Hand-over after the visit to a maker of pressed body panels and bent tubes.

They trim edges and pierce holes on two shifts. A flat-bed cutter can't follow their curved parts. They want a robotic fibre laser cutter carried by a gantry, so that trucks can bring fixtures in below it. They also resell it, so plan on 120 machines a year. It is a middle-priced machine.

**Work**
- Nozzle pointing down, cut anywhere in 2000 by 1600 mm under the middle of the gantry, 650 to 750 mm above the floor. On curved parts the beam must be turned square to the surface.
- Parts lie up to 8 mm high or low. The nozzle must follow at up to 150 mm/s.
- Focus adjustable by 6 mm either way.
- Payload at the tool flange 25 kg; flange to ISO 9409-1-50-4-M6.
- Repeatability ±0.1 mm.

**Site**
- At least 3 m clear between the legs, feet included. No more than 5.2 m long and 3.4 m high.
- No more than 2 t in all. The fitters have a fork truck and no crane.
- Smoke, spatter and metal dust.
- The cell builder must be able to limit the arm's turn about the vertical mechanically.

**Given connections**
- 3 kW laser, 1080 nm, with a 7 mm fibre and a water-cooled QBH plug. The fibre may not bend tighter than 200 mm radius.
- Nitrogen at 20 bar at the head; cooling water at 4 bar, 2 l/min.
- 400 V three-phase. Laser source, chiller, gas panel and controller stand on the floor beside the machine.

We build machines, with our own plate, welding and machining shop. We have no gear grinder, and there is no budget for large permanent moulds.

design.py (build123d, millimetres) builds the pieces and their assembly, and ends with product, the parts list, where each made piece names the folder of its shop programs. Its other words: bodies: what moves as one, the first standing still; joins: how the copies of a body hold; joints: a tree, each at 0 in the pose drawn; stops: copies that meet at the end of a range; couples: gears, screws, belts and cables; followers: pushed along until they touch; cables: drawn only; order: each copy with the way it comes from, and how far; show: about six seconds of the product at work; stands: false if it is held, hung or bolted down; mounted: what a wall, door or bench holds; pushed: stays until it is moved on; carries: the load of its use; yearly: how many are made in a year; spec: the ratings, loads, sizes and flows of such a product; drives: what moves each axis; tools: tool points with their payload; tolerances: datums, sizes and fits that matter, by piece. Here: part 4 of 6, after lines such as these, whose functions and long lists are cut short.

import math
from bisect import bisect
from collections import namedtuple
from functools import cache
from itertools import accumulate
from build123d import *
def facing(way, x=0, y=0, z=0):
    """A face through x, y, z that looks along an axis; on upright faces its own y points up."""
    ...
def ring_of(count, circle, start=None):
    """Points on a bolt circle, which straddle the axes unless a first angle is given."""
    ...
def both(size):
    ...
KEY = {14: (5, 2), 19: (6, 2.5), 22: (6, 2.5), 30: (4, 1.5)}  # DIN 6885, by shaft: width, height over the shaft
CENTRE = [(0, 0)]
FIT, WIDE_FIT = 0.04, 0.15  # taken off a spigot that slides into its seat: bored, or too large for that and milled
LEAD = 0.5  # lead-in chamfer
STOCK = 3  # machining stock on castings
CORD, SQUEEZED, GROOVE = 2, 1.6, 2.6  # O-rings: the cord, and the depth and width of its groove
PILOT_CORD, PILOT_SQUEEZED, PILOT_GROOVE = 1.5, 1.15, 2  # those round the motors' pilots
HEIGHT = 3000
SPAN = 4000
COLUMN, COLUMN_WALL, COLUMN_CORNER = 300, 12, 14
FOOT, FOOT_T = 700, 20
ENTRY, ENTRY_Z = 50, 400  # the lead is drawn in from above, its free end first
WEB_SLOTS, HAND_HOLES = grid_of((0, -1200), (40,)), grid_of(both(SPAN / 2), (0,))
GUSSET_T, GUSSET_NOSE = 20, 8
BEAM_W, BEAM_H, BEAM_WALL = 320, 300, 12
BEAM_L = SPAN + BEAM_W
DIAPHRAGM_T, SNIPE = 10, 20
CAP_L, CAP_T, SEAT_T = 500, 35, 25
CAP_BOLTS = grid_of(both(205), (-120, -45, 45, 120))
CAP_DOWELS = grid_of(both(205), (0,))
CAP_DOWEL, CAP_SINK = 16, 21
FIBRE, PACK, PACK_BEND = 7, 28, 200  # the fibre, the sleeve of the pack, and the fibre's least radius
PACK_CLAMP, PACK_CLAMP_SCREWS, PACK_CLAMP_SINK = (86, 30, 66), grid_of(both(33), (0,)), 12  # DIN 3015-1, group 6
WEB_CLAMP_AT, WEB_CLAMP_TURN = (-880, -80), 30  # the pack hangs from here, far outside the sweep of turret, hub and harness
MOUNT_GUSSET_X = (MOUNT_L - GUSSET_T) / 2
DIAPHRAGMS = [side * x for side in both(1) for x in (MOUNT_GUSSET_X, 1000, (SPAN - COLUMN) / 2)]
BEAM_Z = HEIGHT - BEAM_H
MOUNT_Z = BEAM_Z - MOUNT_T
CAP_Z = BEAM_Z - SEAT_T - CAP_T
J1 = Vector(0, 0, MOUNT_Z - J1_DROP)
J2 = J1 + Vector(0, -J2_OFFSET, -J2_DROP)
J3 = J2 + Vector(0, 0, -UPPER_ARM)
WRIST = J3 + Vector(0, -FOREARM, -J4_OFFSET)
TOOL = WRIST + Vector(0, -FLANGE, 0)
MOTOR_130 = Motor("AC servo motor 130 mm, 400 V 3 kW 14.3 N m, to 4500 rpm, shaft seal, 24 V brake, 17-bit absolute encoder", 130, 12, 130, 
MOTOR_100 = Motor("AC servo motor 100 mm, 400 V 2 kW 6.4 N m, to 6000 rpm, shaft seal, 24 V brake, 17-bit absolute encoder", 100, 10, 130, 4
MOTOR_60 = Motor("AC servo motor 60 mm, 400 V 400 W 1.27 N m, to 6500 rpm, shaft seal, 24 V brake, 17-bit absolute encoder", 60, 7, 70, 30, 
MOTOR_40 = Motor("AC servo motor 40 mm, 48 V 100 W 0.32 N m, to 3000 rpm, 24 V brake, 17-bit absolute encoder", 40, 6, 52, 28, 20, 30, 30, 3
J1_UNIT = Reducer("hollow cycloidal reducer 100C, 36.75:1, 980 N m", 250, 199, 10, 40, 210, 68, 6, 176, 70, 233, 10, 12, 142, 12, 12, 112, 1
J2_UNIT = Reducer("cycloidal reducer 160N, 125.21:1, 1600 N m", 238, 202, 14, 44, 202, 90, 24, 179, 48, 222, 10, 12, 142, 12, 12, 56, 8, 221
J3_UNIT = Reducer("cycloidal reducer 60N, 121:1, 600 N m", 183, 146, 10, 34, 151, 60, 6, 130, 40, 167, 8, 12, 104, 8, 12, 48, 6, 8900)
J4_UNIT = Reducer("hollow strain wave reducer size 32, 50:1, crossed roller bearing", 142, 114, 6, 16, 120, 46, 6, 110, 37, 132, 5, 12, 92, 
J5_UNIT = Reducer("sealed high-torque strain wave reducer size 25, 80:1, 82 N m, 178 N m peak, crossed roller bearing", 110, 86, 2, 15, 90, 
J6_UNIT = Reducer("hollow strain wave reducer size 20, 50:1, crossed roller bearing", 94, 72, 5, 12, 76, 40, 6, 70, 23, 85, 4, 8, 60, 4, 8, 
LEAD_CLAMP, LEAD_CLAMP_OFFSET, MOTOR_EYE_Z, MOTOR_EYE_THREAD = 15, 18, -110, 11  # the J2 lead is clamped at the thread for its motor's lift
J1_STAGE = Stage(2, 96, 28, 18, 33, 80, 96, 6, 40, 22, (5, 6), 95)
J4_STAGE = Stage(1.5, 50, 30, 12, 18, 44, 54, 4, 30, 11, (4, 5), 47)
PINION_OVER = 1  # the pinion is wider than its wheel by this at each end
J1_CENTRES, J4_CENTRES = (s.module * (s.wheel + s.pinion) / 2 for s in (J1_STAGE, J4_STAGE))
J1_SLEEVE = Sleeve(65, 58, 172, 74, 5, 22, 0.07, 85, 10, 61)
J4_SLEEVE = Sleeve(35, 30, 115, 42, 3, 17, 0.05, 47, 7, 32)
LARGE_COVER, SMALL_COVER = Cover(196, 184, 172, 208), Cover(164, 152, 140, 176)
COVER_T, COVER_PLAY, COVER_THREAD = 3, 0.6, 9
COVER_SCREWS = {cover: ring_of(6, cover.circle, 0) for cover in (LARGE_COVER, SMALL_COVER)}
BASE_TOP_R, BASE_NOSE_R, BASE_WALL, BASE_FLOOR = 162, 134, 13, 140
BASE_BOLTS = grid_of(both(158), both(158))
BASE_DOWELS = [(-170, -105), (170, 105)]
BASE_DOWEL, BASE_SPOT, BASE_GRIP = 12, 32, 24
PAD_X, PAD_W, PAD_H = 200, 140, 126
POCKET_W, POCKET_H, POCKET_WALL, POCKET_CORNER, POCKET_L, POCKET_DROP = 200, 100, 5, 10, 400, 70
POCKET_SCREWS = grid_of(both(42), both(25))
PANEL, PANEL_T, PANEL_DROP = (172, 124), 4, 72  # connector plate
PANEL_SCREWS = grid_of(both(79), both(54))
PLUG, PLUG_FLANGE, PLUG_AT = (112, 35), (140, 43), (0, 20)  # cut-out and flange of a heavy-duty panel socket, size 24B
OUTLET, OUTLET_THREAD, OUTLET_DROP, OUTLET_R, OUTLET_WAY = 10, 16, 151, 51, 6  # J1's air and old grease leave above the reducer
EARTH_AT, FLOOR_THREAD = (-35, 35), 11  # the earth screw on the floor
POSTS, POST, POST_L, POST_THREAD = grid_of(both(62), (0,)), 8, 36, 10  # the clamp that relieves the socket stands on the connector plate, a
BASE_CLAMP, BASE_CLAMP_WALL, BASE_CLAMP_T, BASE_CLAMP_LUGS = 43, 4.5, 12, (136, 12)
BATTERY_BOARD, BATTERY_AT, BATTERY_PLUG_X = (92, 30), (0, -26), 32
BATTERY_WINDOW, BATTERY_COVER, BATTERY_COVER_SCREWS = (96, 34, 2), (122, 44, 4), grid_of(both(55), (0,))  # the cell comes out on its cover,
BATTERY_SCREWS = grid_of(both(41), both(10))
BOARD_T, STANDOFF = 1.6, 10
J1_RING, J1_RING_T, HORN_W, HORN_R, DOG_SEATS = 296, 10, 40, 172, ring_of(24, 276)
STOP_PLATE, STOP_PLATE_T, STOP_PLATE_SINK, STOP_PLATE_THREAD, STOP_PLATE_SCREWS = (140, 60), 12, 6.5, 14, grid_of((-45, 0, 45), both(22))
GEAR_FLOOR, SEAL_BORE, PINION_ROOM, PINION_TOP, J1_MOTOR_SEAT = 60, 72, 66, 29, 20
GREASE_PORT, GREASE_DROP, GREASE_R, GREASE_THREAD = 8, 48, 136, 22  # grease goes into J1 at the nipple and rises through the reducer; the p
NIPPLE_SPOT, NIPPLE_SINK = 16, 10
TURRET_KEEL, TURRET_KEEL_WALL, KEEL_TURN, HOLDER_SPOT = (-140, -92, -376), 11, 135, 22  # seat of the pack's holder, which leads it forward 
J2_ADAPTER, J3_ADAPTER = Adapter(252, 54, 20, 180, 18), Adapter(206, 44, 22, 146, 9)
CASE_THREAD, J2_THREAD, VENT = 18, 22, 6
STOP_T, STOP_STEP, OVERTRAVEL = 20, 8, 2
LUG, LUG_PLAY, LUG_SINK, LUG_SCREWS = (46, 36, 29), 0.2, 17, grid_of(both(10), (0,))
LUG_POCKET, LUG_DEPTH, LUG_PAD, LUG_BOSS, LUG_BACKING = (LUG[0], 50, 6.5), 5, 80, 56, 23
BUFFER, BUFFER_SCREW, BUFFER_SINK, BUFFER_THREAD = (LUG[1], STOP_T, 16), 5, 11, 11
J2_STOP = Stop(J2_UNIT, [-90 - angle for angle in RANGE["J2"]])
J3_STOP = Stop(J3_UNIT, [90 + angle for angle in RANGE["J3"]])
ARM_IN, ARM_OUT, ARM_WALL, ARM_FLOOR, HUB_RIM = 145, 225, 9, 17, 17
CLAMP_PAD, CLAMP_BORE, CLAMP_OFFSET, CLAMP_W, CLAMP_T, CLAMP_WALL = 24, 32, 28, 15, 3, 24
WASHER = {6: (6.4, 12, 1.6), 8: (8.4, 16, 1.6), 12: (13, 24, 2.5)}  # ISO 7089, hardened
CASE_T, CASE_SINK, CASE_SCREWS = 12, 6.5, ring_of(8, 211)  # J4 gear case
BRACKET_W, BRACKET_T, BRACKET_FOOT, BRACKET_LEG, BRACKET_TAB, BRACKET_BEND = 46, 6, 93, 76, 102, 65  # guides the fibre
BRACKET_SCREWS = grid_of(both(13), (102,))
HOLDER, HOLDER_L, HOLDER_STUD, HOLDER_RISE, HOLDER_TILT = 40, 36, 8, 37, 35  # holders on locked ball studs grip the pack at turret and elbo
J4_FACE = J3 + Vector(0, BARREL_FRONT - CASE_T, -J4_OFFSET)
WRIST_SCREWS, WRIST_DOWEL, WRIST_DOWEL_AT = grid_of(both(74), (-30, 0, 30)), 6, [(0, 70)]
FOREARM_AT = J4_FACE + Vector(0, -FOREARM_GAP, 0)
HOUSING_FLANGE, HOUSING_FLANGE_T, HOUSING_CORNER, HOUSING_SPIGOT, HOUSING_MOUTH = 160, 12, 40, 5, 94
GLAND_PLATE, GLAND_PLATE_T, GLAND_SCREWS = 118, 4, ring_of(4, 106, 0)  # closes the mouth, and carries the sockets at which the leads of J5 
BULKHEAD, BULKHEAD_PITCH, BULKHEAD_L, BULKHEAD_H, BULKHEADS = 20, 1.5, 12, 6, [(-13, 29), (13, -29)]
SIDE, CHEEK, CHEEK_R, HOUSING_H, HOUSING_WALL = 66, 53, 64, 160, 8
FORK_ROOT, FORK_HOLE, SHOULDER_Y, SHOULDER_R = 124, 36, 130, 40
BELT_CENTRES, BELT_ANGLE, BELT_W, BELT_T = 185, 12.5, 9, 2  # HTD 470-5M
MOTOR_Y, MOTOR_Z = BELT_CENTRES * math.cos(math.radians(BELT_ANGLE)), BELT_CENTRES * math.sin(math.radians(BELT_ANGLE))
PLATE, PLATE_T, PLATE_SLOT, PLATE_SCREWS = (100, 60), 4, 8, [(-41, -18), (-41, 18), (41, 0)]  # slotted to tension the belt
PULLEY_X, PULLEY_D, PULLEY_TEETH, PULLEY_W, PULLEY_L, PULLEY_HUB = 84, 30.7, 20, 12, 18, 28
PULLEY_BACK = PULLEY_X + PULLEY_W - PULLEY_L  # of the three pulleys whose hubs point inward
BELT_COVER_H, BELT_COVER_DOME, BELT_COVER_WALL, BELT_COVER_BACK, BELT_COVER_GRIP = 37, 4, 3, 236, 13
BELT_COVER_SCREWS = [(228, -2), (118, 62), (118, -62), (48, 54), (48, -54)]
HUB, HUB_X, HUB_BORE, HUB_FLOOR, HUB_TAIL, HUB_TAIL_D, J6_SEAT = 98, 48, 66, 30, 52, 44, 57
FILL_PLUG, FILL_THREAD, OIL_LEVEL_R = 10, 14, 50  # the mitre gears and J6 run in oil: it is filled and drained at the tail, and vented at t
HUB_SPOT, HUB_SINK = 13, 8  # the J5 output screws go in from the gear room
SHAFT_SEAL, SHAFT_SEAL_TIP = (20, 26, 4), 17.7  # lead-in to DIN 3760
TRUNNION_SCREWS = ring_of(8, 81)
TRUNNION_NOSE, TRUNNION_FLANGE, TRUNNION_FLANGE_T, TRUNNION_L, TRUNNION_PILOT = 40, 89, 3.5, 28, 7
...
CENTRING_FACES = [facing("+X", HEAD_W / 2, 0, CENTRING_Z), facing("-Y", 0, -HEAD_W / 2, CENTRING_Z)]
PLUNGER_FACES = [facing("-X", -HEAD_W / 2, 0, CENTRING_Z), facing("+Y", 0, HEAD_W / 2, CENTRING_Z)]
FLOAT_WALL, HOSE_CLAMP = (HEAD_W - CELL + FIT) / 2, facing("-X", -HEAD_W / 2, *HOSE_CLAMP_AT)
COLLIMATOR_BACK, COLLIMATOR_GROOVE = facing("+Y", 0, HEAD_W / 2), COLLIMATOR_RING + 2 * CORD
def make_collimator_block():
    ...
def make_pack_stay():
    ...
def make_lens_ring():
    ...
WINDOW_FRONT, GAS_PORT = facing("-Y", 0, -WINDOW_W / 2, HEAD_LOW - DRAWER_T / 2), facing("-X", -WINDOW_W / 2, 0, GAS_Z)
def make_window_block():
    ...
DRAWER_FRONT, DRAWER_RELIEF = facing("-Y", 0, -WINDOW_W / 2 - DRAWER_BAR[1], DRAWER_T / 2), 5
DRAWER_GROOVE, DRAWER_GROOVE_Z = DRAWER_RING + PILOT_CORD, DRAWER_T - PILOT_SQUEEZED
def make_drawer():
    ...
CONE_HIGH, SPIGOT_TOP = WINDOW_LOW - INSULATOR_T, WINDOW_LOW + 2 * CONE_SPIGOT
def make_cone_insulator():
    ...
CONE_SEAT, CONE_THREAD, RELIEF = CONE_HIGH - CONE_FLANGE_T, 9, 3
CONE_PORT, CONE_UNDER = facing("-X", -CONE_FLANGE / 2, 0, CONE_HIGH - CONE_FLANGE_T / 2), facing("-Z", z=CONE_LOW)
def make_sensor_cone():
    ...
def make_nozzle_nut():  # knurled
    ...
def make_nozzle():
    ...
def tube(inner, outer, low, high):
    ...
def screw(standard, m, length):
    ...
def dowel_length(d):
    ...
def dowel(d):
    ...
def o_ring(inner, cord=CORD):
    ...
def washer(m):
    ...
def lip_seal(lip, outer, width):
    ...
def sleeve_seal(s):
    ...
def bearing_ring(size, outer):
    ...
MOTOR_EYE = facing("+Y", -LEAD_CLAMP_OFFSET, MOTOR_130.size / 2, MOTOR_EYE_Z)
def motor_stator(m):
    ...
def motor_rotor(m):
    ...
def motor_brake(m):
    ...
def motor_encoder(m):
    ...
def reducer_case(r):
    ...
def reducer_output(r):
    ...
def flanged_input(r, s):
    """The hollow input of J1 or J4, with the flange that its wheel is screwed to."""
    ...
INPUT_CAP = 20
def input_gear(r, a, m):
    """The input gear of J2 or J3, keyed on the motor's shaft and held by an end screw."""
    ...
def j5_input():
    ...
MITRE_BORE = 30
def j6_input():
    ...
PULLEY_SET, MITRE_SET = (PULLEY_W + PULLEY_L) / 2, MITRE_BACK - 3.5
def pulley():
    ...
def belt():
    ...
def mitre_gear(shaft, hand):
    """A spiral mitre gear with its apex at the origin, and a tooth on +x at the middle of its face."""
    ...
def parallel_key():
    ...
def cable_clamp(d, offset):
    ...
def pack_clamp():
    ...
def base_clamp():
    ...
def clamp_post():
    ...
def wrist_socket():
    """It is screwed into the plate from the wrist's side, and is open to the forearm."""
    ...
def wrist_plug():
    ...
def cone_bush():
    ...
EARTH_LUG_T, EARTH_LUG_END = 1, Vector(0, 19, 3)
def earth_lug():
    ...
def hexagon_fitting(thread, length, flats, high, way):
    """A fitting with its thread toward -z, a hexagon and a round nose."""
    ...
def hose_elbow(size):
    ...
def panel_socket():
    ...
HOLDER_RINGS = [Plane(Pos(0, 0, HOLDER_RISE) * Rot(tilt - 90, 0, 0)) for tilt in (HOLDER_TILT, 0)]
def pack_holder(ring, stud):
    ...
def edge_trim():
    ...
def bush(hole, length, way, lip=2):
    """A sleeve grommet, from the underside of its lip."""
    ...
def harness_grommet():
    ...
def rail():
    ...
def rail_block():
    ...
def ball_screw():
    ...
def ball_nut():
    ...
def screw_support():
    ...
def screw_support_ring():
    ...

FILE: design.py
def coupling():
    d, length = COUPLING
    with BuildPart() as joint:
        revolve(half_section([(SCREW_END, 0), (d, 0, 0.5), (d, 9), (d - 4, 10), (d - 4, length - 10), (d, length - 9), (d, length, 0.5), (SCREW_END, length)]), Axis.Z)
        Box(d, 1, 2 * length, align=(Align.MIN, Align.CENTER, Align.CENTER), mode=Mode.SUBTRACT)
        clear(facing("-Y", 0, -d / 2), 3, d / 2, COUPLING_SCREWS, d / 2 - 3)
        bore(facing("-Y"), 3, d / 2, COUPLING_SCREWS)
    return joint.part


def buffer():
    with BuildPart() as pad:
        Box(*BUFFER, align=ON_TOP)
        chamfer(pad.edges().group_by(Axis.Z)[-1], 1)
        clear(facing("+Z", z=BUFFER[2]), BUFFER_SCREW, BUFFER[2], CENTRE, BUFFER_SINK)
    return pad.part


def plunger(d, length, stand):
    """A sprung pin at the middle of its travel, with its tip at the origin."""
    return turned([(0, 0), (d / 2, 0, d / 10), (d / 2, stand), (d, stand, d / 10), (d, stand + length), (0, stand + length)])


def drawer_seal():
    bead = KEEPER_LIP_T + 0.05
    return turned([(WINDOW_BORE + 2, -KEEPER_PRESS), (KEEPER_LIP - 2, -KEEPER_PRESS), (KEEPER_LIP, 0.2), (KEEPER_LIP, bead), (KEEPER, bead), (KEEPER, KEEPER_T, 0.4),
                   (WINDOW_BORE, KEEPER_T), (WINDOW_BORE, 0.5)])


def lens():
    with BuildPart() as optic:
        with BuildSketch(Plane.XZ):
            with BuildLine():
                Polyline((BEAM_BORE / 2 - 1, LENS_T), (LENS / 2, LENS_T), (LENS / 2, 0), (0, 0), (0, LENS_T + 1.2))
                ThreePointArc((0, LENS_T + 1.2), (BEAM_BORE / 4 - 0.5, LENS_T + 0.9), (BEAM_BORE / 2 - 1, LENS_T))
            make_face()
        revolve(axis=Axis.Z)
    return optic.part


def fibre_socket():
    high = HEAD_L - HEAD_TOP
    with BuildPart() as socket:
        revolve(half_section([(22, 0), (64, 0), (64, 6, 0.5), (44, 6), (44, high - 42), (50, high - 40), (50, high - 10, 2), (30, high - 10), (26, high), (QBH_NOSE[0], high),
                              (QBH_NOSE[0], high - QBH_NOSE[1]), (22, high - QBH_NOSE[1])]), Axis.Z)
        clear(facing("-Z"), 3, 6, SOCKET_SCREWS)
    return socket.part


QBH_PORTS = [facing("+X", QBH / 2, 0, QBH_WATER), facing("-X", -QBH / 2, 0, QBH_WATER)]


def fibre_plug():
    nose, length = QBH_NOSE
    with BuildPart() as plug:
        revolve(half_section([(0, -length), (nose - FIT, -length, LEAD), (nose - FIT, 0), (QBH, 0, LEAD), (QBH, QBH_L, 3), (0, QBH_L)]), Axis.Z)
        for face in QBH_PORTS:
            port(face, WATER, PORT_THREAD, QBH / 2)
    return plug.part


def ceramic_ring():
    low, step = CERAMIC_Z
    with BuildPart() as ring:
        revolve(half_section([(NOZZLE_THREAD, low), (CERAMIC_NECK, low, 0.5), (CERAMIC_NECK, step), (CERAMIC, step), (CERAMIC, CONE_LOW), (9, CONE_LOW), (9, low + 9), (NOZZLE_THREAD, low + 9)]), Axis.Z)
        bore(facing("+Z", z=CONE_LOW), CERAMIC_PIN + 0.1, 2 * CERAMIC_PIN, CERAMIC_PINS)
    return ring.part


# ================================================================ where the pieces sit
FLIP = Rot(180, 0, 0)
AT_MOUNT, AT_J1, AT_J2, AT_J3, AT_FOREARM, AT_WRIST, AT_TIP = (Pos(p) for p in (Vector(0, 0, MOUNT_Z), J1, J2, J3, FOREARM_AT, WRIST, TIP))
COLUMNS = [Pos(x, 0, 0) for x in both(SPAN / 2)]
SEATS = [column * Rot(0, 0, turn) for column, turn in zip(COLUMNS, (180, 0))]  # each with its dowel slot under the beam
AT_REAR_WEB = Location(facing("+Y", 0, BEAM_W / 2, BEAM_Z + BEAM_H / 2))
AT_ENTRIES = [column * Pos(0, 0, FOOT_T) * Location(COLUMN_BACK) for column in COLUMNS]
AT_TRIMS = [AT_REAR_WEB * Pos(-x, y) for x, y in WEB_SLOTS]
AT_HAND_HOLES = [AT_REAR_WEB * Pos(x, y) for x, y in HAND_HOLES]
AT_PANEL = AT_MOUNT * Location(BASE_REAR)
AT_BATTERY_COVER, AT_POSTS = AT_PANEL * Pos(*BATTERY_AT, PANEL_T), AT_PANEL * Pos(PLUG_AT) * FLIP
AT_J1_STOP, AT_STOP_WAY = AT_J1 * Pos(0, 0, J1_UNIT.flange), AT_MOUNT * Location(BASE_STOP)
AT_J2_ADAPTER, AT_J3_ADAPTER = AT_J1 * Location(TURRET_SIDE), AT_J3 * Location(ELBOW_SIDE)
AT_BASE_FLOOR = AT_MOUNT * Pos(0, 0, -BASE_FLOOR)
AT_SIDES = [AT_WRIST * Location(side) for side in HOUSING_SIDES]
AT_TOOL = Location(facing("-Y", *TOOL))
AT_UNIT = {"J1": AT_J1, "J2": AT_J2_ADAPTER * Pos(0, 0, J2_ADAPTER.seat), "J3": AT_J3_ADAPTER * Pos(0, 0, J3_ADAPTER.seat),
           "J4": Location(facing("-Y", *J4_FACE)), "J5": AT_SIDES[0] * Pos(0, 0, J5_UNIT.flange) * FLIP, "J6": AT_WRIST * Location(HUB_FRONT)}
UNITS = {"J1": J1_UNIT, "J2": J2_UNIT, "J3": J3_UNIT, "J4": J4_UNIT, "J5": J5_UNIT, "J6": J6_UNIT}
STOPS = {"J2": J2_STOP, "J3": J3_STOP}
AT_STOP = {axis: AT_UNIT[axis] * Pos(0, 0, s.unit.flange) for axis, s in STOPS.items()}
AT_BUFFERS = [AT_STOP[axis] * Location(end) for axis, s in STOPS.items() for end in stop_ends(s)]
AT_LUGS = [AT_J2 * Location(pad.offset(-LUG_DEPTH)) for pad in ARM_LUGS]
AT_HUB_FLOOR = {axis: AT_UNIT[axis] * Pos(0, 0, s.unit.height + ARM_FLOOR) for axis, s in STOPS.items()}
AT_PLATES = [side * Pos(MOTOR_Y, MOTOR_Z) for side in AT_SIDES]
AT_SCREW = Plane(TOOL + Vector(0, -FLOOR_F - SCREW_RISE, 0)).location
AT_MOUNT_BLOCK = AT_SCREW * Pos(0, 0, MOUNT_BLOCK_Z) * Rot(0, 180, 0)
AT_MOTOR = {"J1": AT_J1 * Pos(0, J1_CENTRES, -J1_STAGE.motor_drop) * Rot(0, 0, 90), "J2": AT_J2_ADAPTER * Pos(0, 0, -J2_ADAPTER.pilot_h),
            "J3": AT_J3_ADAPTER * Pos(0, 0, -J3_ADAPTER.pilot_h) * Rot(0, 0, 90), "J4": AT_UNIT["J4"] * Pos(0, -J4_CENTRES, -CASE_BACK) * Rot(0, 0, -90),
            "J5": AT_PLATES[0] * Rot(0, 0, -90), "J6": AT_PLATES[1] * Rot(0, 0, -90), "Slide": AT_MOUNT_BLOCK * Rot(0, 0, -90)}
MOTORS = {"J1": MOTOR_130, "J2": MOTOR_130, "J3": MOTOR_100, "J4": MOTOR_60, "J5": MOTOR_60, "J6": MOTOR_60, "Slide": MOTOR_40}
AT_PLUG = {axis: AT_MOTOR[axis] * Location(facing("+Y", *m.socket)) * Rot(0, 0, {"J4": -90, "Slide": 180}.get(axis, 0)) for axis, m in MOTORS.items()}
STAGES = {"J1": J1_STAGE, "J4": J4_STAGE}
MESH_TURN = {"J1": 180 / J1_STAGE.pinion, "J4": 0}  # brings a tooth to a gap
AT_ROTOR = {axis: place * Rot(0, 0, MESH_TURN.get(axis, 0)) for axis, place in AT_MOTOR.items()}
AT_PINION = {axis: AT_ROTOR[axis] * Pos(0, 0, s.motor_drop - s.drop - s.width - PINION_OVER - s.hub_l) for axis, s in STAGES.items()}
AT_WHEEL = {axis: AT_UNIT[axis] * Pos(0, 0, -s.drop - s.width) for axis, s in STAGES.items()}
AT_SHAFT = AT_SIDES[1] * Pos(0, 0, -SIDE) * Rot(0, 0, 180 / MITRE_TEETH)
AT_TRUNNION = AT_SIDES[1] * Pos(0, 0, HUB_X - SIDE)
AT_HUB_SPOTS = AT_WRIST * Location(HUB_INSIDE.offset(-HUB_SINK))
AT_RING_GEAR = AT_UNIT["J6"] * Pos(0, 0, -J6_SEAT)
HUB_INWARD = Pos(0, 0, PULLEY_X + PULLEY_W - SIDE) * FLIP
AT_PULLEYS = [AT_ROTOR["J5"] * HUB_INWARD, AT_SIDES[0] * Pos(0, 0, PULLEY_X - SIDE), AT_ROTOR["J6"] * HUB_INWARD, AT_SHAFT * Pos(0, 0, SIDE) * HUB_INWARD]
AT_GLAND_PLATE, AT_J4_FLOOR = AT_WRIST * Location(HOUSING_REAR.offset(HOUSING_SPIGOT)), AT_FOREARM * Location(FOREARM_INSIDE)
AT_LARGE_COVERS = [AT_J1 * Location(TURRET_BACK.offset(-COVER_T)), AT_J2 * Location(ARM_HUBS[0].outer.offset(-COVER_T))]
AT_SMALL_COVERS = [AT_J2 * Location(ARM_HUBS[1].outer.offset(-COVER_T)), AT_J3 * Location(ELBOW_BACK.offset(-COVER_T)), AT_J3 * Location(ELBOW_REAR.offset(-COVER_T))]
AT_CLAMPS = [*(AT_J2 * Location(pad) for pad in ARM_CLAMPS), AT_J3 * Location(ELBOW_CLAMP)]
AT_LEAD_CLAMPS = [AT_MOTOR["J2"] * Location(MOTOR_EYE), AT_TIP * Location(HOSE_CLAMP) * Rot(0, 0, 180)]
AT_EARTH_LUGS = [AT_BASE_FLOOR * Pos(*EARTH_AT), AT_J2 * Location(ARM_EARTH)]
AT_HARNESS_GROMMET = AT_J1 * Location(TURRET_REAR.offset(STOCK))
AT_BRACKET = AT_UNIT["J4"] * Pos(0, BRACKET_FOOT)
AT_HOLDERS = [AT_BRACKET * Location(BRACKET_EYE), AT_J1 * Location(TURRET_UNDER) * Rot(0, 0, KEEL_TURN)]
AT_STAY = AT_TIP * Location(COLLIMATOR_BACK)
AT_PACK_CLAMPS = [AT_REAR_WEB * Pos(-WEB_CLAMP_AT[0], WEB_CLAMP_AT[1]) * Rot(0, 0, -WEB_CLAMP_TURN), AT_STAY * Pos(0, STAY_HIGH) * FLIP]
AT_SLIDE, AT_FLOOR = AT_TOOL * Pos(0, 0, SLIDE_F), AT_TOOL * Pos(0, 0, FLOOR_F)
AT_CARRIAGE, AT_HEAD_PLATE = AT_FLOOR * Pos(0, CARRIAGE_Z, BLOCK[2]), AT_TOOL * Pos(0, CARRIAGE_Z, HEAD_PLATE_F)
AT_NUT = AT_SCREW * Pos(0, 0, CARRIAGE_Z + CARRIAGE[1] / 2)
AT_CHEEKS = [Plane(TOOL + Vector(x, 0, 0), x_dir=(0, -1, 0), z_dir=(-1, 0, 0)).location for x in (SLIDE_W / 2 + CHEEK_T, -SLIDE_W / 2)]
AT_SENSOR = AT_TIP * Location(HEAD_FACE.offset(-SENSOR_POCKET[2]))
AT_DRAWER = AT_TIP * Pos(0, 0, HEAD_LOW - DRAWER_T)
AT_LENSES = [AT_TIP * Pos(0, 0, z - LENS_T) for z in (CELL_LOW + CELL_SEAT, HEAD_HIGH + FLOAT_SEAT)]  # both turn their domes to the parallel beam between them
AT_QBH = AT_TIP * Pos(0, 0, HEAD_L)
AT_SLIDER = AT_TIP * Location(FOCUS_FACE.offset(-SLIDER_SINK))
AT_GAS = AT_TIP * Location(GAS_PORT) * Rot(0, 0, 90)
AT_ELBOWS = [place * Location(face) * Rot(0, 0, turn) for place, face, turn in (  # in the order that the water passes them
    (AT_TIP, WATER_PORTS[1], 60), (AT_TIP, WATER_PORTS[0], 180), (AT_TIP, COLLIMATOR_PORTS[0], 180), (AT_TIP, COLLIMATOR_PORTS[1], 90), (AT_QBH, QBH_PORTS[1], -90), (AT_QBH, QBH_PORTS[0], 90))]
AT_COAX_BUSH = AT_TIP * Location(SENSOR_PORTS[1])
AT_SOCKETS = [AT_TIP * Location(SENSOR_PORTS[0]), AT_COAX_BUSH * Pos(0, 0, COAX_BUSH_H), AT_TIP * Location(CONE_PORT)]
AT_BATTERY = AT_BATTERY_COVER * Pos(0, 0, PANEL_T - STANDOFF) * FLIP
AT_BULKHEADS = [AT_GLAND_PLATE * Pos(at) * FLIP for at in BULKHEADS]
AT_WRIST_PLUGS = [AT_GLAND_PLATE * Pos(*at, BULKHEAD_L) for at in BULKHEADS]


def seated(place, points, z=0, under=False):
    """Places for screws whose heads bear at that height, from above or from under."""
    return [place * Pos(x, y, z) * (FLIP if under else Pos()) for x, y in points]


def each(places, points, z=0, under=False):
    return [spot for place in places for spot in seated(place, points, z, under)]


def on_key(place, shaft, z, length):
    """The place of a set screw whose tip bears on a shaft's key."""
    return place * Location(facing("+X", shaft / 2 + KEY[shaft][1] + length, 0, z))


CAP, BUTTON, SET = "ISO4762", "ISO7380", "ISO4026"
Screws = namedtuple("Screws", "standard m length body places")
# A reducer's screws are of class 12.9 where their thread is in steel or iron; all others are 8.8. All go in with medium thread-locking compound, the plugs with sealant;
# only the focus, centring and drawer screws, which the operator works, stay dry. The belt covers' screws have a dry nylon patch instead, as the compound cracks PC-ABS.
SCREWS = {
    "Cap screw": Screws(CAP, 20, 35, "portal", each(COLUMNS, CAP_BOLTS, CAP_Z + CAP_SINK, True)),
    "Hand hole screw": Screws(BUTTON, 4, 10, "portal", each(AT_HAND_HOLES, COVER_SCREWS[SMALL_COVER], COVER_T)),

    "Outlet plug": Screws(SET, OUTLET, 10, "portal", seated(AT_MOUNT * Location(BASE_OUTLET), CENTRE, -3)),
    "Base screw": Screws(CAP, 16, 45, "portal", seated(AT_MOUNT, BASE_BOLTS, -BASE_GRIP, True)),
    "Pocket screw": Screws(CAP, 10, 20, "portal", each([AT_MOUNT * Location(pad) for pad in BASE_PADS], POCKET_SCREWS, POCKET_WALL)),
    "Panel screw": Screws(BUTTON, 5, 10, "portal", seated(AT_PANEL, PANEL_SCREWS, PANEL_T)),
    "Socket screw": Screws(CAP, 4, 8, "portal", seated(AT_PANEL, PLUG_HOLES, PANEL_T + 4)),
    "Earth screw": Screws(CAP, 6, 10, "portal", seated(AT_BASE_FLOOR, [EARTH_AT], EARTH_LUG_T)),
    "Post screw": Screws(CAP, 5, 20, "portal", seated(AT_POSTS, POSTS, POST_L + BASE_CLAMP_T)),
    "Battery cover screw": Screws(BUTTON, 4, 8, "portal", seated(AT_BATTERY_COVER, BATTERY_COVER_SCREWS, PANEL_T)),
    "Stop plate screw": Screws(CAP, 6, 16, "portal", seated(AT_STOP_WAY, STOP_PLATE_SCREWS, STOP_PLATE_T - STOP_PLATE_SINK)),
    "Web clamp screw": Screws(CAP, 6, 65, "portal", seated(AT_PACK_CLAMPS[0], PACK_CLAMP_SCREWS, PACK_CLAMP[2] - PACK_CLAMP_SINK)),
    "Battery board screw": Screws(BUTTON, 3, 8, "portal", seated(AT_BATTERY, BATTERY_SCREWS, BOARD_T)),
    "J1 output screw": Screws(CAP, 12, 40, "portal", seated(AT_BASE_FLOOR, J1_UNIT.out_holes)),
    "J1 case screw": Screws(CAP, 10, 65, "turret", seated(AT_J1_STOP, J1_UNIT.case_holes, J1_RING_T)),
    "J1 wheel screw": Screws(CAP, 6, 25, "J1 input", seated(AT_WHEEL["J1"], ring_of(6, J1_STAGE.circle), 0, True)),
    "J1 pinion screw": Screws(SET, *J1_STAGE.set_screw, "J1 rotor", [on_key(AT_PINION["J1"], MOTOR_130.shaft, J1_STAGE.hub_l / 2, J1_STAGE.set_screw[1])]),
    "J1 motor screw": Screws(CAP, 8, 25, "turret", seated(AT_MOTOR["J1"], MOTOR_130.holes, -MOTOR_130.flange, True)),
    "Grease plug": Screws(SET, GREASE_PORT, 10, "turret", seated(AT_J1 * Location(GREASE_PORTS[0]), CENTRE, 12 - GREASE_THREAD)),
    "J2 vent plug": Screws(SET, VENT, 8, "turret", seated(AT_J2_ADAPTER * Location(vent_face(J2_ADAPTER, J2_UNIT)), CENTRE, -1)),
    "J3 vent plug": Screws(SET, VENT, 8, "elbow", seated(AT_J3_ADAPTER * Location(vent_face(J3_ADAPTER, J3_UNIT)), CENTRE, -1)),
    "J2 motor screw": Screws(CAP, 8, 25, "turret", seated(AT_MOTOR["J2"], MOTOR_130.holes, -MOTOR_130.flange, True)),
    "J2 end screw": Screws(CAP, 8, 35, "J2 rotor", seated(AT_MOTOR["J2"], CENTRE, MOTOR_130.reach + INPUT_CAP)),
    "J2 case screw": Screws(CAP, 10, 90, "turret", seated(AT_STOP["J2"], J2_UNIT.case_holes, STOP_STEP)),
    "J2 clamp screw": Screws(CAP, 6, 12, "turret", seated(AT_LEAD_CLAMPS[0], CENTRE, CLAMP_T)),
    "J2 output screw": Screws(CAP, 12, 35, "upper arm", seated(AT_HUB_FLOOR["J2"], J2_UNIT.out_holes, WASHER[12][2])),
    "J3 motor screw": Screws(CAP, 8, 20, "elbow", seated(AT_MOTOR["J3"], MOTOR_100.holes, -MOTOR_100.flange, True)),
    "J3 end screw": Screws(CAP, 6, 30, "J3 rotor", seated(AT_MOTOR["J3"], CENTRE, MOTOR_100.reach + INPUT_CAP)),
    "J3 case screw": Screws(CAP, 8, 80, "elbow", seated(AT_STOP["J3"], J3_UNIT.case_holes, STOP_STEP)),
    "J3 output screw": Screws(CAP, 8, 30, "upper arm", seated(AT_HUB_FLOOR["J3"], J3_UNIT.out_holes, WASHER[8][2])),
    "J2 buffer screw": Screws(BUTTON, BUFFER_SCREW, 14, "turret", each(AT_BUFFERS[:2], CENTRE, BUFFER[2] - BUFFER_SINK)),
    "J3 buffer screw": Screws(BUTTON, BUFFER_SCREW, 14, "elbow", each(AT_BUFFERS[2:], CENTRE, BUFFER[2] - BUFFER_SINK)),
    "Lug screw": Screws(CAP, 10, 30, "upper arm", each(AT_LUGS, LUG_SCREWS, LUG[2] - LUG_SINK)),
    "Turret cover screw": Screws(BUTTON, 4, 10, "turret", seated(AT_LARGE_COVERS[0], COVER_SCREWS[LARGE_COVER], COVER_T)),
    "Hub cover screw": Screws(BUTTON, 4, 10, "upper arm", seated(AT_LARGE_COVERS[1], COVER_SCREWS[LARGE_COVER], COVER_T) + seated(AT_SMALL_COVERS[0], COVER_SCREWS[SMALL_COVER], COVER_T)),
    "Elbow cover screw": Screws(BUTTON, 4, 10, "elbow", seated(AT_SMALL_COVERS[1], COVER_SCREWS[SMALL_COVER], COVER_T)),
    "Barrel cover screw": Screws(BUTTON, 4, 10, "elbow", seated(AT_SMALL_COVERS[2], COVER_SCREWS[SMALL_COVER], COVER_T)),
    "Clamp screw": Screws(CAP, 6, 16, "upper arm", each(AT_CLAMPS[:4], CENTRE, CLAMP_T)),
    "Arm earth screw": Screws(CAP, 6, 12, "upper arm", seated(AT_EARTH_LUGS[1], CENTRE, EARTH_LUG_T)),
    "Elbow clamp screw": Screws(CAP, 6, 12, "elbow", seated(AT_CLAMPS[4], CENTRE, CLAMP_T)),
    "J4 grease plug": Screws(SET, VENT, 8, "elbow", each([AT_UNIT["J4"] * Location(face) for face in CASE_PORTS], CENTRE, -1)),
    "Gear case screw": Screws(CAP, 6, 16, "elbow", seated(AT_UNIT["J4"], CASE_SCREWS, -CASE_SINK)),
    "Bracket screw": Screws(BUTTON, 5, 14, "elbow", seated(AT_UNIT["J4"], BRACKET_SCREWS, BRACKET_T)),
    "J4 case screw": Screws(CAP, 5, 25, "elbow", seated(AT_UNIT["J4"], J4_UNIT.case_holes, J4_UNIT.flange)),
    "J4 wheel screw": Screws(CAP, 4, 20, "J4 input", seated(AT_WHEEL["J4"], ring_of(6, J4_STAGE.circle), 0, True)),
    "J4 pinion screw": Screws(SET, *J4_STAGE.set_screw, "J4 rotor", [on_key(AT_PINION["J4"], MOTOR_60.shaft, J4_STAGE.hub_l / 2, J4_STAGE.set_screw[1])]),
    "J4 motor screw": Screws(CAP, 4, 12, "elbow", seated(AT_MOTOR["J4"], MOTOR_60.holes, -MOTOR_60.flange, True)),
    "J4 output screw": Screws(CAP, 6, 30, "forearm", seated(AT_J4_FLOOR, J4_UNIT.out_holes, WASHER[6][2])),
    "Gland plate screw": Screws(CAP, 4, 12, "forearm", seated(AT_GLAND_PLATE, GLAND_SCREWS, GLAND_PLATE_T)),
    "Wrist screw": Screws(CAP, 6, 25, "forearm", seated(AT_WRIST * Location(HOUSING_REAR), WRIST_SCREWS, -HOUSING_FLANGE_T, True)),
    "J5 motor screw": Screws(CAP, 4, 12, "forearm", seated(AT_MOTOR["J5"], MOTOR_60.holes, -MOTOR_60.flange, True)),
    "J6 motor screw": Screws(CAP, 4, 12, "forearm", seated(AT_MOTOR["J6"], MOTOR_60.holes, -MOTOR_60.flange, True)),
    "J5 plate screw": Screws(CAP, 4, 12, "forearm", seated(AT_PLATES[0], PLATE_SCREWS, PLATE_T)),
    "J6 plate screw": Screws(CAP, 4, 12, "forearm", seated(AT_PLATES[1], PLATE_SCREWS, PLATE_T)),
    "J5 case screw": Screws(CAP, 4, 25, "forearm", seated(AT_UNIT["J5"], J5_UNIT.case_holes, 0, True)),
    "J5 output screw": Screws(CAP, 6, 20, "wrist", seated(AT_HUB_SPOTS, J5_UNIT.out_holes, WASHER[6][2])),
    "Fill plug": Screws(SET, FILL_PLUG, 10, "wrist", seated(AT_WRIST * Location(HUB_REAR), CENTRE, -1)),
    "Level plug": Screws(SET, VENT, 8, "wrist", seated(AT_WRIST * Location(HUB_LEVEL), CENTRE, -2)),
    "Retainer screw": Screws(CAP, 4, 10, "forearm", seated(AT_SIDES[1], J5_UNIT.case_holes, RETAINER[2])),
    "Trunnion screw": Screws(CAP, 4, 10, "wrist", seated(AT_TRUNNION, TRUNNION_SCREWS, TRUNNION_FLANGE_T)),
    "Belt cover screw": Screws(CAP, 4, 20, "forearm", each(AT_SIDES, BELT_COVER_SCREWS, BELT_COVER_GRIP)),
    "Pulley screw": Screws(SET, 4, 5, None, [on_key(place, SHAFT, PULLEY_SET, 5) for place in AT_PULLEYS]),
    "Shaft gear screw": Screws(SET, 4, 10, "cross shaft", [on_key(AT_SHAFT, SHAFT, MITRE_SET, 10)]),
    "Ring gear screw": Screws(SET, 4, 4, "J6 input", [on_key(AT_RING_GEAR, MITRE_BORE, MITRE_SET, 4)]),
    "J6 case screw": Screws(CAP, 4, 20, "wrist", seated(AT_UNIT["J6"], J6_UNIT.case_holes, J6_UNIT.flange)),
    "J6 output screw": Screws(CAP, 4, 16, "flange", seated(AT_TOOL, J6_UNIT.out_holes, -TOOL_FLANGE_SINK)),
    "Adapter screw": Screws(CAP, 6, 20, "flange", seated(AT_TOOL, ISO_HOLES, NOSE_T - NOSE_SINK)),
    "Cheek screw": Screws(BUTTON, 5, 14, "flange", seated(AT_CHEEKS[0], CHEEK_HOLES, 0, True) + seated(AT_CHEEKS[1], CHEEK_HOLES, CHEEK_T)),
    "Rail screw": Screws(CAP, 5, 12, "flange", seated(AT_SLIDE * Location(SLIDE_UNDER_RAIL), RAIL_HOLES, -RAIL_SINK)),
    "Support screw": Screws(CAP, 5, 30, "flange", seated(AT_FLOOR, SLIDE_THREADS[5], SUPPORT_FOOT)),
    "Motor block screw": Screws(CAP, 4, 40, "flange", seated(AT_FLOOR, SLIDE_THREADS[4], MOUNT_BLOCK[2] - MOUNT_BLOCK_SINK)),
    "Slide motor screw": Screws(CAP, 3, 12, "flange", seated(AT_MOTOR["Slide"], MOTOR_40.holes, -MOTOR_40.flange, True)),
    "Coupling screw": Screws(CAP, 3, 8, "Slide rotor", seated(AT_SCREW * Location(facing("-Y", 0, -3, COUPLING_Z)), COUPLING_SCREWS)),
    "Slide cover screw": Screws(BUTTON, 3, 8, "flange", seated(AT_SLIDE, SLIDE_COVER_SCREWS, SLIDE_DEPTH + SLIDE_COVER_T)),
    "Nut screw": Screws(CAP, 3, 10, "head", seated(AT_NUT, NUT_SCREWS, NUT_FLANGE)),
    "Block screw": Screws(CAP, 3, 35, "head", seated(AT_CARRIAGE, BLOCK_HOLES, CARRIAGE[2] - CARRIAGE_SINK)),
    "Head plate screw": Screws(CAP, 5, 12, "head", seated(AT_HEAD_PLATE, CARRIAGE_SCREWS, HEAD_PLATE_T - HEAD_PLATE_SINK)),
    "Head screw": Screws(CAP, 6, 20, "head", seated(AT_TIP * Location(HEAD_EARS), HEAD_HOLES)),
    "Focus screw": Screws(CAP, 4, 20, "lens cell", seated(AT_SLIDER, FOCUS_SCREWS, SLIDER_T)),
    "Sensor board screw": Screws(BUTTON, 3, 10, "head", seated(AT_SENSOR, SENSOR_SCREWS, SPACER + BOARD_T)),
    "Sensor cover screw": Screws(BUTTON, 3, 8, "head", seated(AT_TIP * Location(HEAD_FACE), SENSOR_COVER_SCREWS, SENSOR_COVER_T)),
    "Collimator screw": Screws(CAP, 5, 70, "head", seated(AT_TIP, COLLIMATOR_SCREWS, HEAD_TOP - COLLIMATOR_SINK)),
    "Centring screw": Screws(SET, *CENTRING_SCREW, "head", each([AT_TIP * Location(face) for face in CENTRING_FACES], CENTRE, CENTRING_SCREW[1] - FLOAT_WALL)),
    "Hose clamp screw": Screws(CAP, 6, 12, "head", seated(AT_LEAD_CLAMPS[1], CENTRE, CLAMP_T)),
    "Stay screw": Screws(BUTTON, 5, 14, "head", seated(AT_STAY, STAY_SCREWS, STAY_T)),
    "Stay clamp screw": Screws(CAP, 6, 60, "head", seated(AT_PACK_CLAMPS[1], PACK_CLAMP_SCREWS, PACK_CLAMP[2] - PACK_CLAMP_SINK)),
    "Fibre socket screw": Screws(CAP, 3, 12, "head", seated(AT_TIP, SOCKET_SCREWS, HEAD_TOP + 6)),
    "Window screw": Screws(CAP, 4, 30, "head", seated(AT_TIP, WINDOW_SCREWS, WINDOW_LOW + WINDOW_SINK, True)),
    "Drawer screw": Screws(CAP, 3, 10, "head", seated(AT_DRAWER * Location(DRAWER_FRONT), DRAWER_SCREWS)),
    "Cone screw": Screws(CAP, 3, 20, "head", seated(AT_TIP, CONE_SCREWS, CONE_SEAT - CONE_BUSH_COLLAR[1], True)),
}
Dowels = namedtuple("Dowels", "d body tight_in places")
LINKS = {"J1": ("portal", "turret"), "J2": ("turret", "upper arm"), "J3": ("upper arm", "elbow"), "J4": ("elbow", "forearm"), "J5": ("forearm", "wrist"), "J6": ("wrist", "flange")}
CARRIER = {"J1": "turret", "J2": "turret", "J3": "elbow", "J4": "elbow", "J5": "forearm", "J6": "wrist"}  # the link that holds each reducer's case
OUTPUT = {axis: next(link for link in pair if link != CARRIER[axis]) for axis, pair in LINKS.items()}
DOWELS = {
    "Cap dowel": Dowels(CAP_DOWEL, "portal", ["Cap plate-1"] * 2 + ["Cap plate-2"] * 2, each(COLUMNS, CAP_DOWELS, CAP_Z + CAP_T)),
    "Base dowel": Dowels(BASE_DOWEL, "portal", ["Base-1"] * 2, seated(AT_MOUNT, BASE_DOWELS)),
    **{f"{axis} dowel": Dowels(r.dowel, OUTPUT[axis], [f"{axis} reducer output-1"], seated(AT_UNIT[axis], r.dowel_at, r.height)) for axis, r in UNITS.items()},
    "Wrist dowel": Dowels(WRIST_DOWEL, "forearm", ["Forearm-1"], seated(AT_FOREARM * Location(FOREARM_FRONT), WRIST_DOWEL_AT)),
    "Flange dowel": Dowels(ISO_DOWEL, "flange", ["Tool flange-1"], seated(AT_TOOL, ISO_DOWEL_AT)),
    **{name: Dowels(TOOL_DOWEL, "flange", [host] * 4, seated(AT_CHEEKS[0], pins, CHEEK_T, True) + seated(AT_CHEEKS[1], pins))
       for name, host, pins in (("Adapter dowel", "Tool adapter-1", CHEEK_PINS[:2]), ("Slide dowel", "Slide body-1", CHEEK_PINS[2:]))},
    "Carriage dowel": Dowels(TOOL_DOWEL, "head", ["Carriage-1"] * 2, seated(AT_HEAD_PLATE, CARRIAGE_DOWELS)),
    "Head dowel": Dowels(TOOL_DOWEL, "head", ["Head plate-1"] * 2, seated(AT_HEAD_PLATE, HEAD_PLATE_PINS, HEAD_PLATE_T)),
    "Cone dowel": Dowels(CERAMIC_PIN, "head", ["Sensor cone-1"] * 2, seated(AT_TIP * Location(CONE_UNDER), CERAMIC_PINS)),
}


def screws(name):
    standard, m, length, _, places = SCREWS[name]
    return [place * screw(standard, m, length) for place in places]


def dowels(name):
    d, _, _, places = DOWELS[name]
    return [place * Pos(0, 0, -dowel_length(d) / 2) * dowel(d) for place in places]


def copies(piece, places):
    return [place * piece for place in places]


def case_ring(axis):
    return AT_UNIT[axis] * Pos(0, 0, SQUEEZED / 2) * o_ring(UNITS[axis].case_ring)


def output_ring(axis):
    return AT_UNIT[axis] * Pos(0, 0, UNITS[axis].height - SQUEEZED / 2) * o_ring(UNITS[axis].out_ring)


def pilot_ring(axis):
    return AT_MOTOR[axis] * Pos(0, 0, PILOT_SQUEEZED / 2) * o_ring(MOTORS[axis].pilot, PILOT_CORD)


def upright(x, y, z, turn=0, thick=0):
    """The place of a plate that stands on edge, with its x turned by an angle and its thickness centred."""
    return Pos(x, y, z) * Rot(0, 0, turn) * Rot(90, 0, 0) * Pos(0, 0, -thick / 2)


if __name__ == "__main__":
    beam_mid = BEAM_Z + BEAM_H / 2
    foot_gussets = [column * Rot(0, 0, turn) * upright(COLUMN / 2, 0, FOOT_T, 0, GUSSET_T) for column in COLUMNS for turn in range(0, 360, 90)]
    mount_gussets = [upright(x, side * BEAM_W / 2, BEAM_Z, side * 90, GUSSET_T) for side in both(1) for x in both(MOUNT_GUSSET_X)]
    shaft_seats = [AT_SHAFT * Pos(0, 0, z) for z in SHAFT_SEATS]
    wrist_seat = AT_TRUNNION * Pos(0, 0, BEARING_AT)
    glass_seats = [AT_DRAWER * Pos(0, 0, KEEPER_T), AT_TIP * Pos(0, 0, HEAD_TOP - GLASS_SEAT[1])]
    head_seals = [AT_TIP * Pos(0, 0, HEAD_TOP - SQUEEZED / 2), AT_TIP * Pos(0, 0, WINDOW_LOW + SQUEEZED / 2)]
    assembly = Compound(children=[
        *copies(make_foot_plate(), COLUMNS),  # Foot plate
        *copies(make_column(), each(COLUMNS, CENTRE, FOOT_T)),  # Column
        *copies(make_foot_gusset(), foot_gussets),  # Foot gusset
        *copies(make_cap_plate(), each(COLUMNS, CENTRE, CAP_Z)),  # Cap plate
        *copies(make_seat_plate(), each(SEATS, CENTRE, CAP_Z + CAP_T)),  # Seat plate
        Pos(0, 0, BEAM_Z) * make_beam_bottom(),  # Beam bottom-1
        Pos(0, 0, HEIGHT - BEAM_WALL) * make_beam_top(),  # Beam top-1
        upright(0, (BEAM_WALL - BEAM_W) / 2, beam_mid, 0, BEAM_WALL) * make_beam_web(),  # Beam web-1
        upright(0, (BEAM_W - BEAM_WALL) / 2, beam_mid, 0, BEAM_WALL) * make_rear_web(),  # Rear web-1
        *copies(bush(ENTRY, COLUMN_WALL, PACK, 4), AT_ENTRIES),  # Column grommet
        *copies(edge_trim(), AT_TRIMS),  # Edge trim
        *copies(make_diaphragm(), [upright(x, 0, beam_mid, 90, DIAPHRAGM_T) for x in DIAPHRAGMS]),  # Diaphragm
        *copies(make_beam_end(), [upright(x, 0, beam_mid, 90, DIAPHRAGM_T) for x in both((BEAM_L - DIAPHRAGM_T) / 2)]),  # Beam end
        AT_MOUNT * make_mount_plate(),  # Mount plate-1
        *copies(make_mount_gusset(), mount_gussets),  # Mount gusset
        *copies(pack_clamp(), AT_PACK_CLAMPS),  # Pack clamp
        AT_MOUNT * make_base(),  # Base-1
        *copies(make_fork_pocket(), [AT_MOUNT * Rot(0, 0, turn) * Pos(PAD_X + POCKET_W / 2, 0, -POCKET_DROP) for turn in (0, 180)]),  # Fork pocket

        AT_PANEL * make_connector_plate(),  # Connector plate-1
        AT_PANEL * Pos(*PLUG_AT, PANEL_T) * panel_socket(),  # Panel socket-1
        AT_BATTERY_COVER * make_battery_cover(),  # Battery cover-1
        *copies(tube(3, STANDOFF_D, 0, STANDOFF), seated(AT_BATTERY_COVER, BATTERY_SCREWS, PANEL_T, True)),  # Standoff
        AT_BATTERY * make_battery_board(),  # Battery board-1
        AT_BASE_FLOOR * make_j1_sleeve(),  # J1 sleeve-1
        AT_BASE_FLOOR * make_j1_liner(),  # J1 liner-1
        *copies(earth_lug(), AT_EARTH_LUGS),  # Earth lug
        *copies(clamp_post(), seated(AT_POSTS, POSTS)),  # Clamp post
        AT_POSTS * Pos(0, 0, POST_L) * base_clamp(),  # Base clamp-1
        AT_STOP_WAY * make_stop_block(),  # Stop block-1
        AT_STOP_WAY * make_stop_plate(),  # Stop plate-1
        AT_J1_STOP * make_j1_stop(),  # J1 stop-1
        AT_J1 * make_turret(),  # Turret-1
        AT_J1 * Pos(0, 0, -GEAR_FLOOR - J1_SLEEVE.seal_w) * sleeve_seal(J1_SLEEVE),  # J1 seal-1
        AT_HARNESS_GROMMET * harness_grommet(),  # Harness grommet-1
        AT_UNIT["J1"] * flanged_input(J1_UNIT, J1_STAGE),  # J1 reducer input-1
        AT_WHEEL["J1"] * make_j1_wheel(),  # J1 wheel-1
        AT_PINION["J1"] * make_j1_pinion(),  # J1 pinion-1
        AT_J2_ADAPTER * make_j2_adapter(),  # J2 adapter-1
        AT_UNIT["J2"] * input_gear(J2_UNIT, J2_ADAPTER, MOTOR_130),  # J2 reducer input-1
        AT_STOP["J2"] * make_j2_stop(),  # J2 stop-1
        AT_STOP["J3"] * make_j3_stop(),  # J3 stop-1
        AT_J2 * make_upper_arm(),  # Upper arm-1
        *copies(buffer(), AT_BUFFERS),  # Buffer
        *copies(make_stop_lug(), AT_LUGS),  # Stop lug
        *copies(washer(J2_UNIT.out_screw), seated(AT_HUB_FLOOR["J2"], J2_UNIT.out_holes)),  # J2 washer
        *copies(washer(J3_UNIT.out_screw), seated(AT_HUB_FLOOR["J3"], J3_UNIT.out_holes)),  # J3 washer
        *copies(washer(J4_UNIT.out_screw), seated(AT_J4_FLOOR, J4_UNIT.out_holes)),  # J4 washer
        *copies(washer(J5_UNIT.out_screw), seated(AT_HUB_SPOTS, J5_UNIT.out_holes)),  # J5 washer
        *copies(make_large_cover(), AT_LARGE_COVERS),  # Large cover
        *copies(make_small_cover(), AT_SMALL_COVERS + AT_HAND_HOLES),  # Small cover
        *copies(hexagon_fitting(8, 7, 10, 15, 2), [*AT_HUB_FLOOR.values(), AT_J1 * Location(GREASE_PORTS[1].offset(-NIPPLE_SINK))]),  # Grease nipple
        *copies(cable_clamp(CLAMP_BORE, CLAMP_OFFSET), AT_CLAMPS),  # Harness clamp
        AT_LEAD_CLAMPS[0] * cable_clamp(LEAD_CLAMP, LEAD_CLAMP_OFFSET),  # Lead clamp-1
        AT_LEAD_CLAMPS[1] * cable_clamp(HOSE_CLAMP_D, LEAD_CLAMP_OFFSET),  # Hose clamp-1
        AT_J3 * make_elbow(),  # Elbow-1
        AT_J3_ADAPTER * make_j3_adapter(),  # J3 adapter-1
        AT_UNIT["J3"] * Rot(0, 0, 90) * input_gear(J3_UNIT, J3_ADAPTER, MOTOR_100),  # J3 reducer input-1
        AT_UNIT["J4"] * make_j4_gear_case(),  # J4 gear case-1
        AT_UNIT["J4"] * Pos(0, 0, -CASE_SEAL) * sleeve_seal(J4_SLEEVE),  # J4 seal-1
        AT_UNIT["J4"] * flanged_input(J4_UNIT, J4_STAGE),  # J4 reducer input-1
        AT_WHEEL["J4"] * make_j4_wheel(),  # J4 wheel-1
        AT_PINION["J4"] * make_j4_pinion(),  # J4 pinion-1
        AT_BRACKET * make_fibre_bracket(),  # Fibre bracket-1
        AT_HOLDERS[0] * pack_holder(HOLDER_RINGS[0], BRACKET_T),  # Pack holder-1
        AT_HOLDERS[1] * pack_holder(HOLDER_RINGS[1], HOLDER_STUD),  # Turret holder-1
        AT_FOREARM * make_forearm(),  # Forearm-1
        AT_J4_FLOOR * make_j4_sleeve(),  # J4 sleeve-1
        AT_WRIST * make_wrist_housing(),  # Wrist housing-1
        AT_WRIST * Location(facing("-Y", 0, FORK_ROOT)) * bush(FORK_HOLE, HOUSING_WALL, 0),  # Fork grommet-1
        AT_GLAND_PLATE * make_gland_plate(),  # Gland plate-1
        *copies(wrist_socket(), AT_BULKHEADS),  # Wrist socket
        *copies(wrist_plug(), AT_WRIST_PLUGS),  # Wrist plug
        *copies(make_motor_plate(), AT_PLATES),  # Motor plate
        *copies(pulley(), AT_PULLEYS),  # Pulley
        *copies(belt(), [side * Pos(0, 0, PULLEY_X - SIDE + (PULLEY_W - BELT_W) / 2) * Rot(0, 0, BELT_ANGLE) for side in AT_SIDES]),  # Belt
        *copies(make_belt_cover(), AT_SIDES),  # Belt cover
        AT_UNIT["J5"] * j5_input(),  # J5 reducer input-1
        AT_WRIST * make_wrist_body(),  # Wrist body-1
        AT_TRUNNION * make_trunnion(),  # Trunnion-1
        AT_TRUNNION * Pos(0, 0, -SQUEEZED / 2) * o_ring(HUB_BORE),  # Trunnion seal-1
        wrist_seat * bearing_ring(WRIST_BEARING, False),  # Wrist bearing inner-1
        wrist_seat * bearing_ring(WRIST_BEARING, True),  # Wrist bearing outer-1
        AT_SIDES[1] * make_bearing_retainer(),  # Bearing retainer-1
        AT_SHAFT * make_cross_shaft(),  # Cross shaft-1
        *copies(bearing_ring(SHAFT_BEARING, False), shaft_seats),  # Shaft bearing inner
        *copies(bearing_ring(SHAFT_BEARING, True), shaft_seats),  # Shaft bearing outer
        AT_TRUNNION * Pos(0, 0, SEAL_AT + SHAFT_SEAL[2]) * FLIP * lip_seal(*SHAFT_SEAL),  # Shaft seal-1
        *copies(parallel_key(), [AT_SHAFT * Location(facing("+X", SHAFT / 2 - KEYSEAT, 0, z)) for z in SHAFT_KEYS]),  # Key
        *copies(tube(SHAFT, SHIM[0], 0, SHIM[1]), [AT_SHAFT * Pos(0, 0, z) for z in (MITRE_BACK, PULLEY_BACK - 2 * SHIM[1], PULLEY_BACK - SHIM[1])]),  # Shim
        AT_SHAFT * mitre_gear(SHAFT, 1),  # Shaft gear-1
        AT_RING_GEAR * mitre_gear(MITRE_BORE, -1),  # Ring gear-1
        AT_UNIT["J6"] * j6_input(),  # J6 reducer input-1
        AT_TOOL * Pos(0, 0, -TOOL_FLANGE_T) * make_tool_flange(),  # Tool flange-1
        AT_TOOL * make_tool_adapter(),  # Tool adapter-1
        *copies(make_bracket_cheek(), AT_CHEEKS),  # Bracket cheek
        AT_SLIDE * make_slide_body(),  # Slide body-1
        AT_SLIDE * Pos(0, 0, SLIDE_DEPTH) * make_slide_cover(),  # Slide cover-1
        AT_SLIDE * Location(SLIDE_EXIT) * bush(SLIDE_ENTRY, SLIDE_WALL, MOTOR_40.plug_d - SLIDE_ENTRY_GRIP),  # Slide grommet-1
        AT_SLIDE * Pos(0, CARRIAGE_Z, SLIDE_DEPTH + SLIDE_COVER_T) * make_wiper(),  # Wiper-1
        AT_FLOOR * Pos(0, RAIL_Z) * rail(),  # Rail-1
        AT_FLOOR * Pos(0, CARRIAGE_Z) * rail_block(),  # Rail block-1
        AT_SCREW * ball_screw(),  # Ball screw-1
        AT_NUT * ball_nut(),  # Ball nut-1
        AT_SCREW * Pos(0, 0, SUPPORT_Z) * screw_support(),  # Screw support-1
        AT_SCREW * Pos(0, 0, SUPPORT_Z) * screw_support_ring(),  # Screw support ring-1
        AT_SCREW * Pos(0, 0, COUPLING_Z) * coupling(),  # Coupling-1
        AT_MOUNT_BLOCK * make_slide_motor_block(),  # Slide motor block-1
        AT_CARRIAGE * make_carriage(),  # Carriage-1
        AT_HEAD_PLATE * make_head_plate(),  # Head plate-1
        AT_TIP * make_head_body(),  # Head body-1
        *copies(tube(3.2, 6, 0, SPACER), seated(AT_SENSOR, SENSOR_SCREWS)),  # Spacer
        AT_SENSOR * Pos(0, 0, SPACER) * make_sensor_board(),  # Sensor board-1
        AT_TIP * Location(HEAD_FACE) * make_sensor_cover(),  # Sensor cover-1
        AT_SOCKETS[0] * hexagon_fitting(SENSOR_SOCKETS[0][0], SENSOR_WALL - 1, 10, 12, 0),  # Sensor socket-1
        AT_TIP * Pos(0, 0, CELL_LOW) * make_lens_cell(),  # Lens cell-1
        AT_SLIDER * make_focus_slider(),  # Focus slider-1
        AT_SLIDER * Pos(0, FOCUS_MID, -GASKET_SEAT) * make_slider_gasket(),  # Slider gasket-1
        AT_TIP * make_collimator_block(),  # Collimator block-1
        AT_TIP * Pos(0, 0, HEAD_HIGH + SQUEEZED / 2) * o_ring(COLLIMATOR_RING),  # Collimator seal-1
        AT_STAY * make_pack_stay(),  # Pack stay-1
        AT_LENSES[0] * lens(),  # Focusing lens-1
        AT_TIP * Pos(0, 0, HEAD_HIGH) * make_collimator_cell(),  # Collimator cell-1
        *copies(plunger(*PLUNGER), [AT_TIP * Location(face.offset(-FLOAT_WALL)) for face in PLUNGER_FACES]),  # Plunger
        AT_LENSES[1] * Pos(0, 0, LENS_T) * FLIP * lens(),  # Collimating lens-1
        *copies(o_ring(BEAM_BORE), each(AT_LENSES, CENTRE, -SQUEEZED / 2)),  # Lens seal
        *copies(make_lens_ring(), each(AT_LENSES, CENTRE, -SQUEEZED - RING_H)),  # Lens ring
        *copies(tube(0, GLASS, 0, GLASS_T), glass_seats),  # Cover glass
        *copies(o_ring(WINDOW_BORE), head_seals),  # Head seal
        AT_TIP * Pos(0, 0, HEAD_TOP) * fibre_socket(),  # Fibre socket-1
        AT_QBH * fibre_plug(),  # Fibre plug-1
        AT_TIP * make_window_block(),  # Window block-1
        AT_DRAWER * make_drawer(),  # Drawer-1
        AT_DRAWER * drawer_seal(),  # Drawer seal-1
        AT_DRAWER * Pos(0, 0, DRAWER_GROOVE_Z + PILOT_SQUEEZED / 2) * o_ring(DRAWER_RING, PILOT_CORD),  # Chamber seal-1
        AT_GAS * hose_elbow(GAS),  # Gas elbow-1
        *copies(hose_elbow(WATER), AT_ELBOWS),  # Hose elbow
        AT_TIP * make_sensor_cone(),  # Sensor cone-1
        AT_TIP * make_cone_insulator(),  # Cone insulator-1
        AT_TIP * Pos(0, 0, CONE_HIGH + SQUEEZED / 2) * o_ring(INSULATOR_BORE),  # Insulator seal-1
        *copies(cone_bush(), seated(AT_TIP, CONE_SCREWS, CONE_SEAT)),  # Cone bush
        AT_COAX_BUSH * hexagon_fitting(SENSOR_SOCKETS[1][0], SENSOR_WALL - 1, 10, COAX_BUSH_H, COAX),  # Coax bush-1
        *copies(hexagon_fitting(COAX, 6, 7, 10, 2), AT_SOCKETS[1:]),  # Coax socket
        AT_TIP * Pos(*CONTACT_AT[0], CONE_LOW) * plunger(CONTACT + CONTACT_PRESS, CONTACT_L, 1),  # Contact pin-1
        AT_TIP * Pos(0, 0, CONE_LOW + SQUEEZED / 2) * o_ring(CONE_THROAT),  # Cone seal-1
        AT_TIP * ceramic_ring(),  # Ceramic ring-1
        AT_TIP * make_nozzle_nut(),  # Nozzle nut-1
        AT_TIP * make_nozzle(),  # Nozzle-1
        AT_UNIT["J1"] * reducer_case(J1_UNIT),  # J1 reducer case-1
        AT_UNIT["J1"] * reducer_output(J1_UNIT),  # J1 reducer output-1
        case_ring("J1"),  # J1 case seal-1
        output_ring("J1"),  # J1 output seal-1
        pilot_ring("J1"),  # J1 motor seal-1
        AT_UNIT["J2"] * reducer_case(J2_UNIT),  # J2 reducer case-1
        AT_UNIT["J2"] * reducer_output(J2_UNIT),  # J2 reducer output-1
        case_ring("J2"),  # J2 case seal-1
        output_ring("J2"),  # J2 output seal-1
        pilot_ring("J2"),  # J2 motor seal-1
        AT_UNIT["J3"] * reducer_case(J3_UNIT),  # J3 reducer case-1
        AT_UNIT["J3"] * reducer_output(J3_UNIT),  # J3 reducer output-1
        case_ring("J3"),  # J3 case seal-1
        output_ring("J3"),  # J3 output seal-1
        pilot_ring("J3"),  # J3 motor seal-1
        AT_UNIT["J4"] * reducer_case(J4_UNIT),  # J4 reducer case-1
        AT_UNIT["J4"] * reducer_output(J4_UNIT),  # J4 reducer output-1
        case_ring("J4"),  # J4 case seal-1
        output_ring("J4"),  # J4 output seal-1
        pilot_ring("J4"),  # J4 motor seal-1
        AT_UNIT["J5"] * reducer_case(J5_UNIT),  # J5 reducer case-1
        AT_UNIT["J5"] * reducer_output(J5_UNIT),  # J5 reducer output-1
        output_ring("J5"),  # J5 output seal-1
        AT_UNIT["J6"] * reducer_case(J6_UNIT),  # J6 reducer case-1
        AT_UNIT["J6"] * reducer_output(J6_UNIT),  # J6 reducer output-1
        case_ring("J6"),  # J6 case seal-1
        output_ring("J6"),  # J6 output seal-1
        AT_MOTOR["J1"] * motor_stator(MOTOR_130),  # J1 motor stator-1
        AT_ROTOR["J1"] * motor_rotor(MOTOR_130),  # J1 motor rotor-1
        AT_MOTOR["J1"] * motor_brake(MOTOR_130),  # J1 motor brake-1
        AT_MOTOR["J1"] * motor_encoder(MOTOR_130),  # J1 motor encoder-1
        AT_MOTOR["J2"] * motor_stator(MOTOR_130),  # J2 motor stator-1
        AT_ROTOR["J2"] * motor_rotor(MOTOR_130),  # J2 motor rotor-1
        AT_MOTOR["J2"] * motor_brake(MOTOR_130),  # J2 motor brake-1
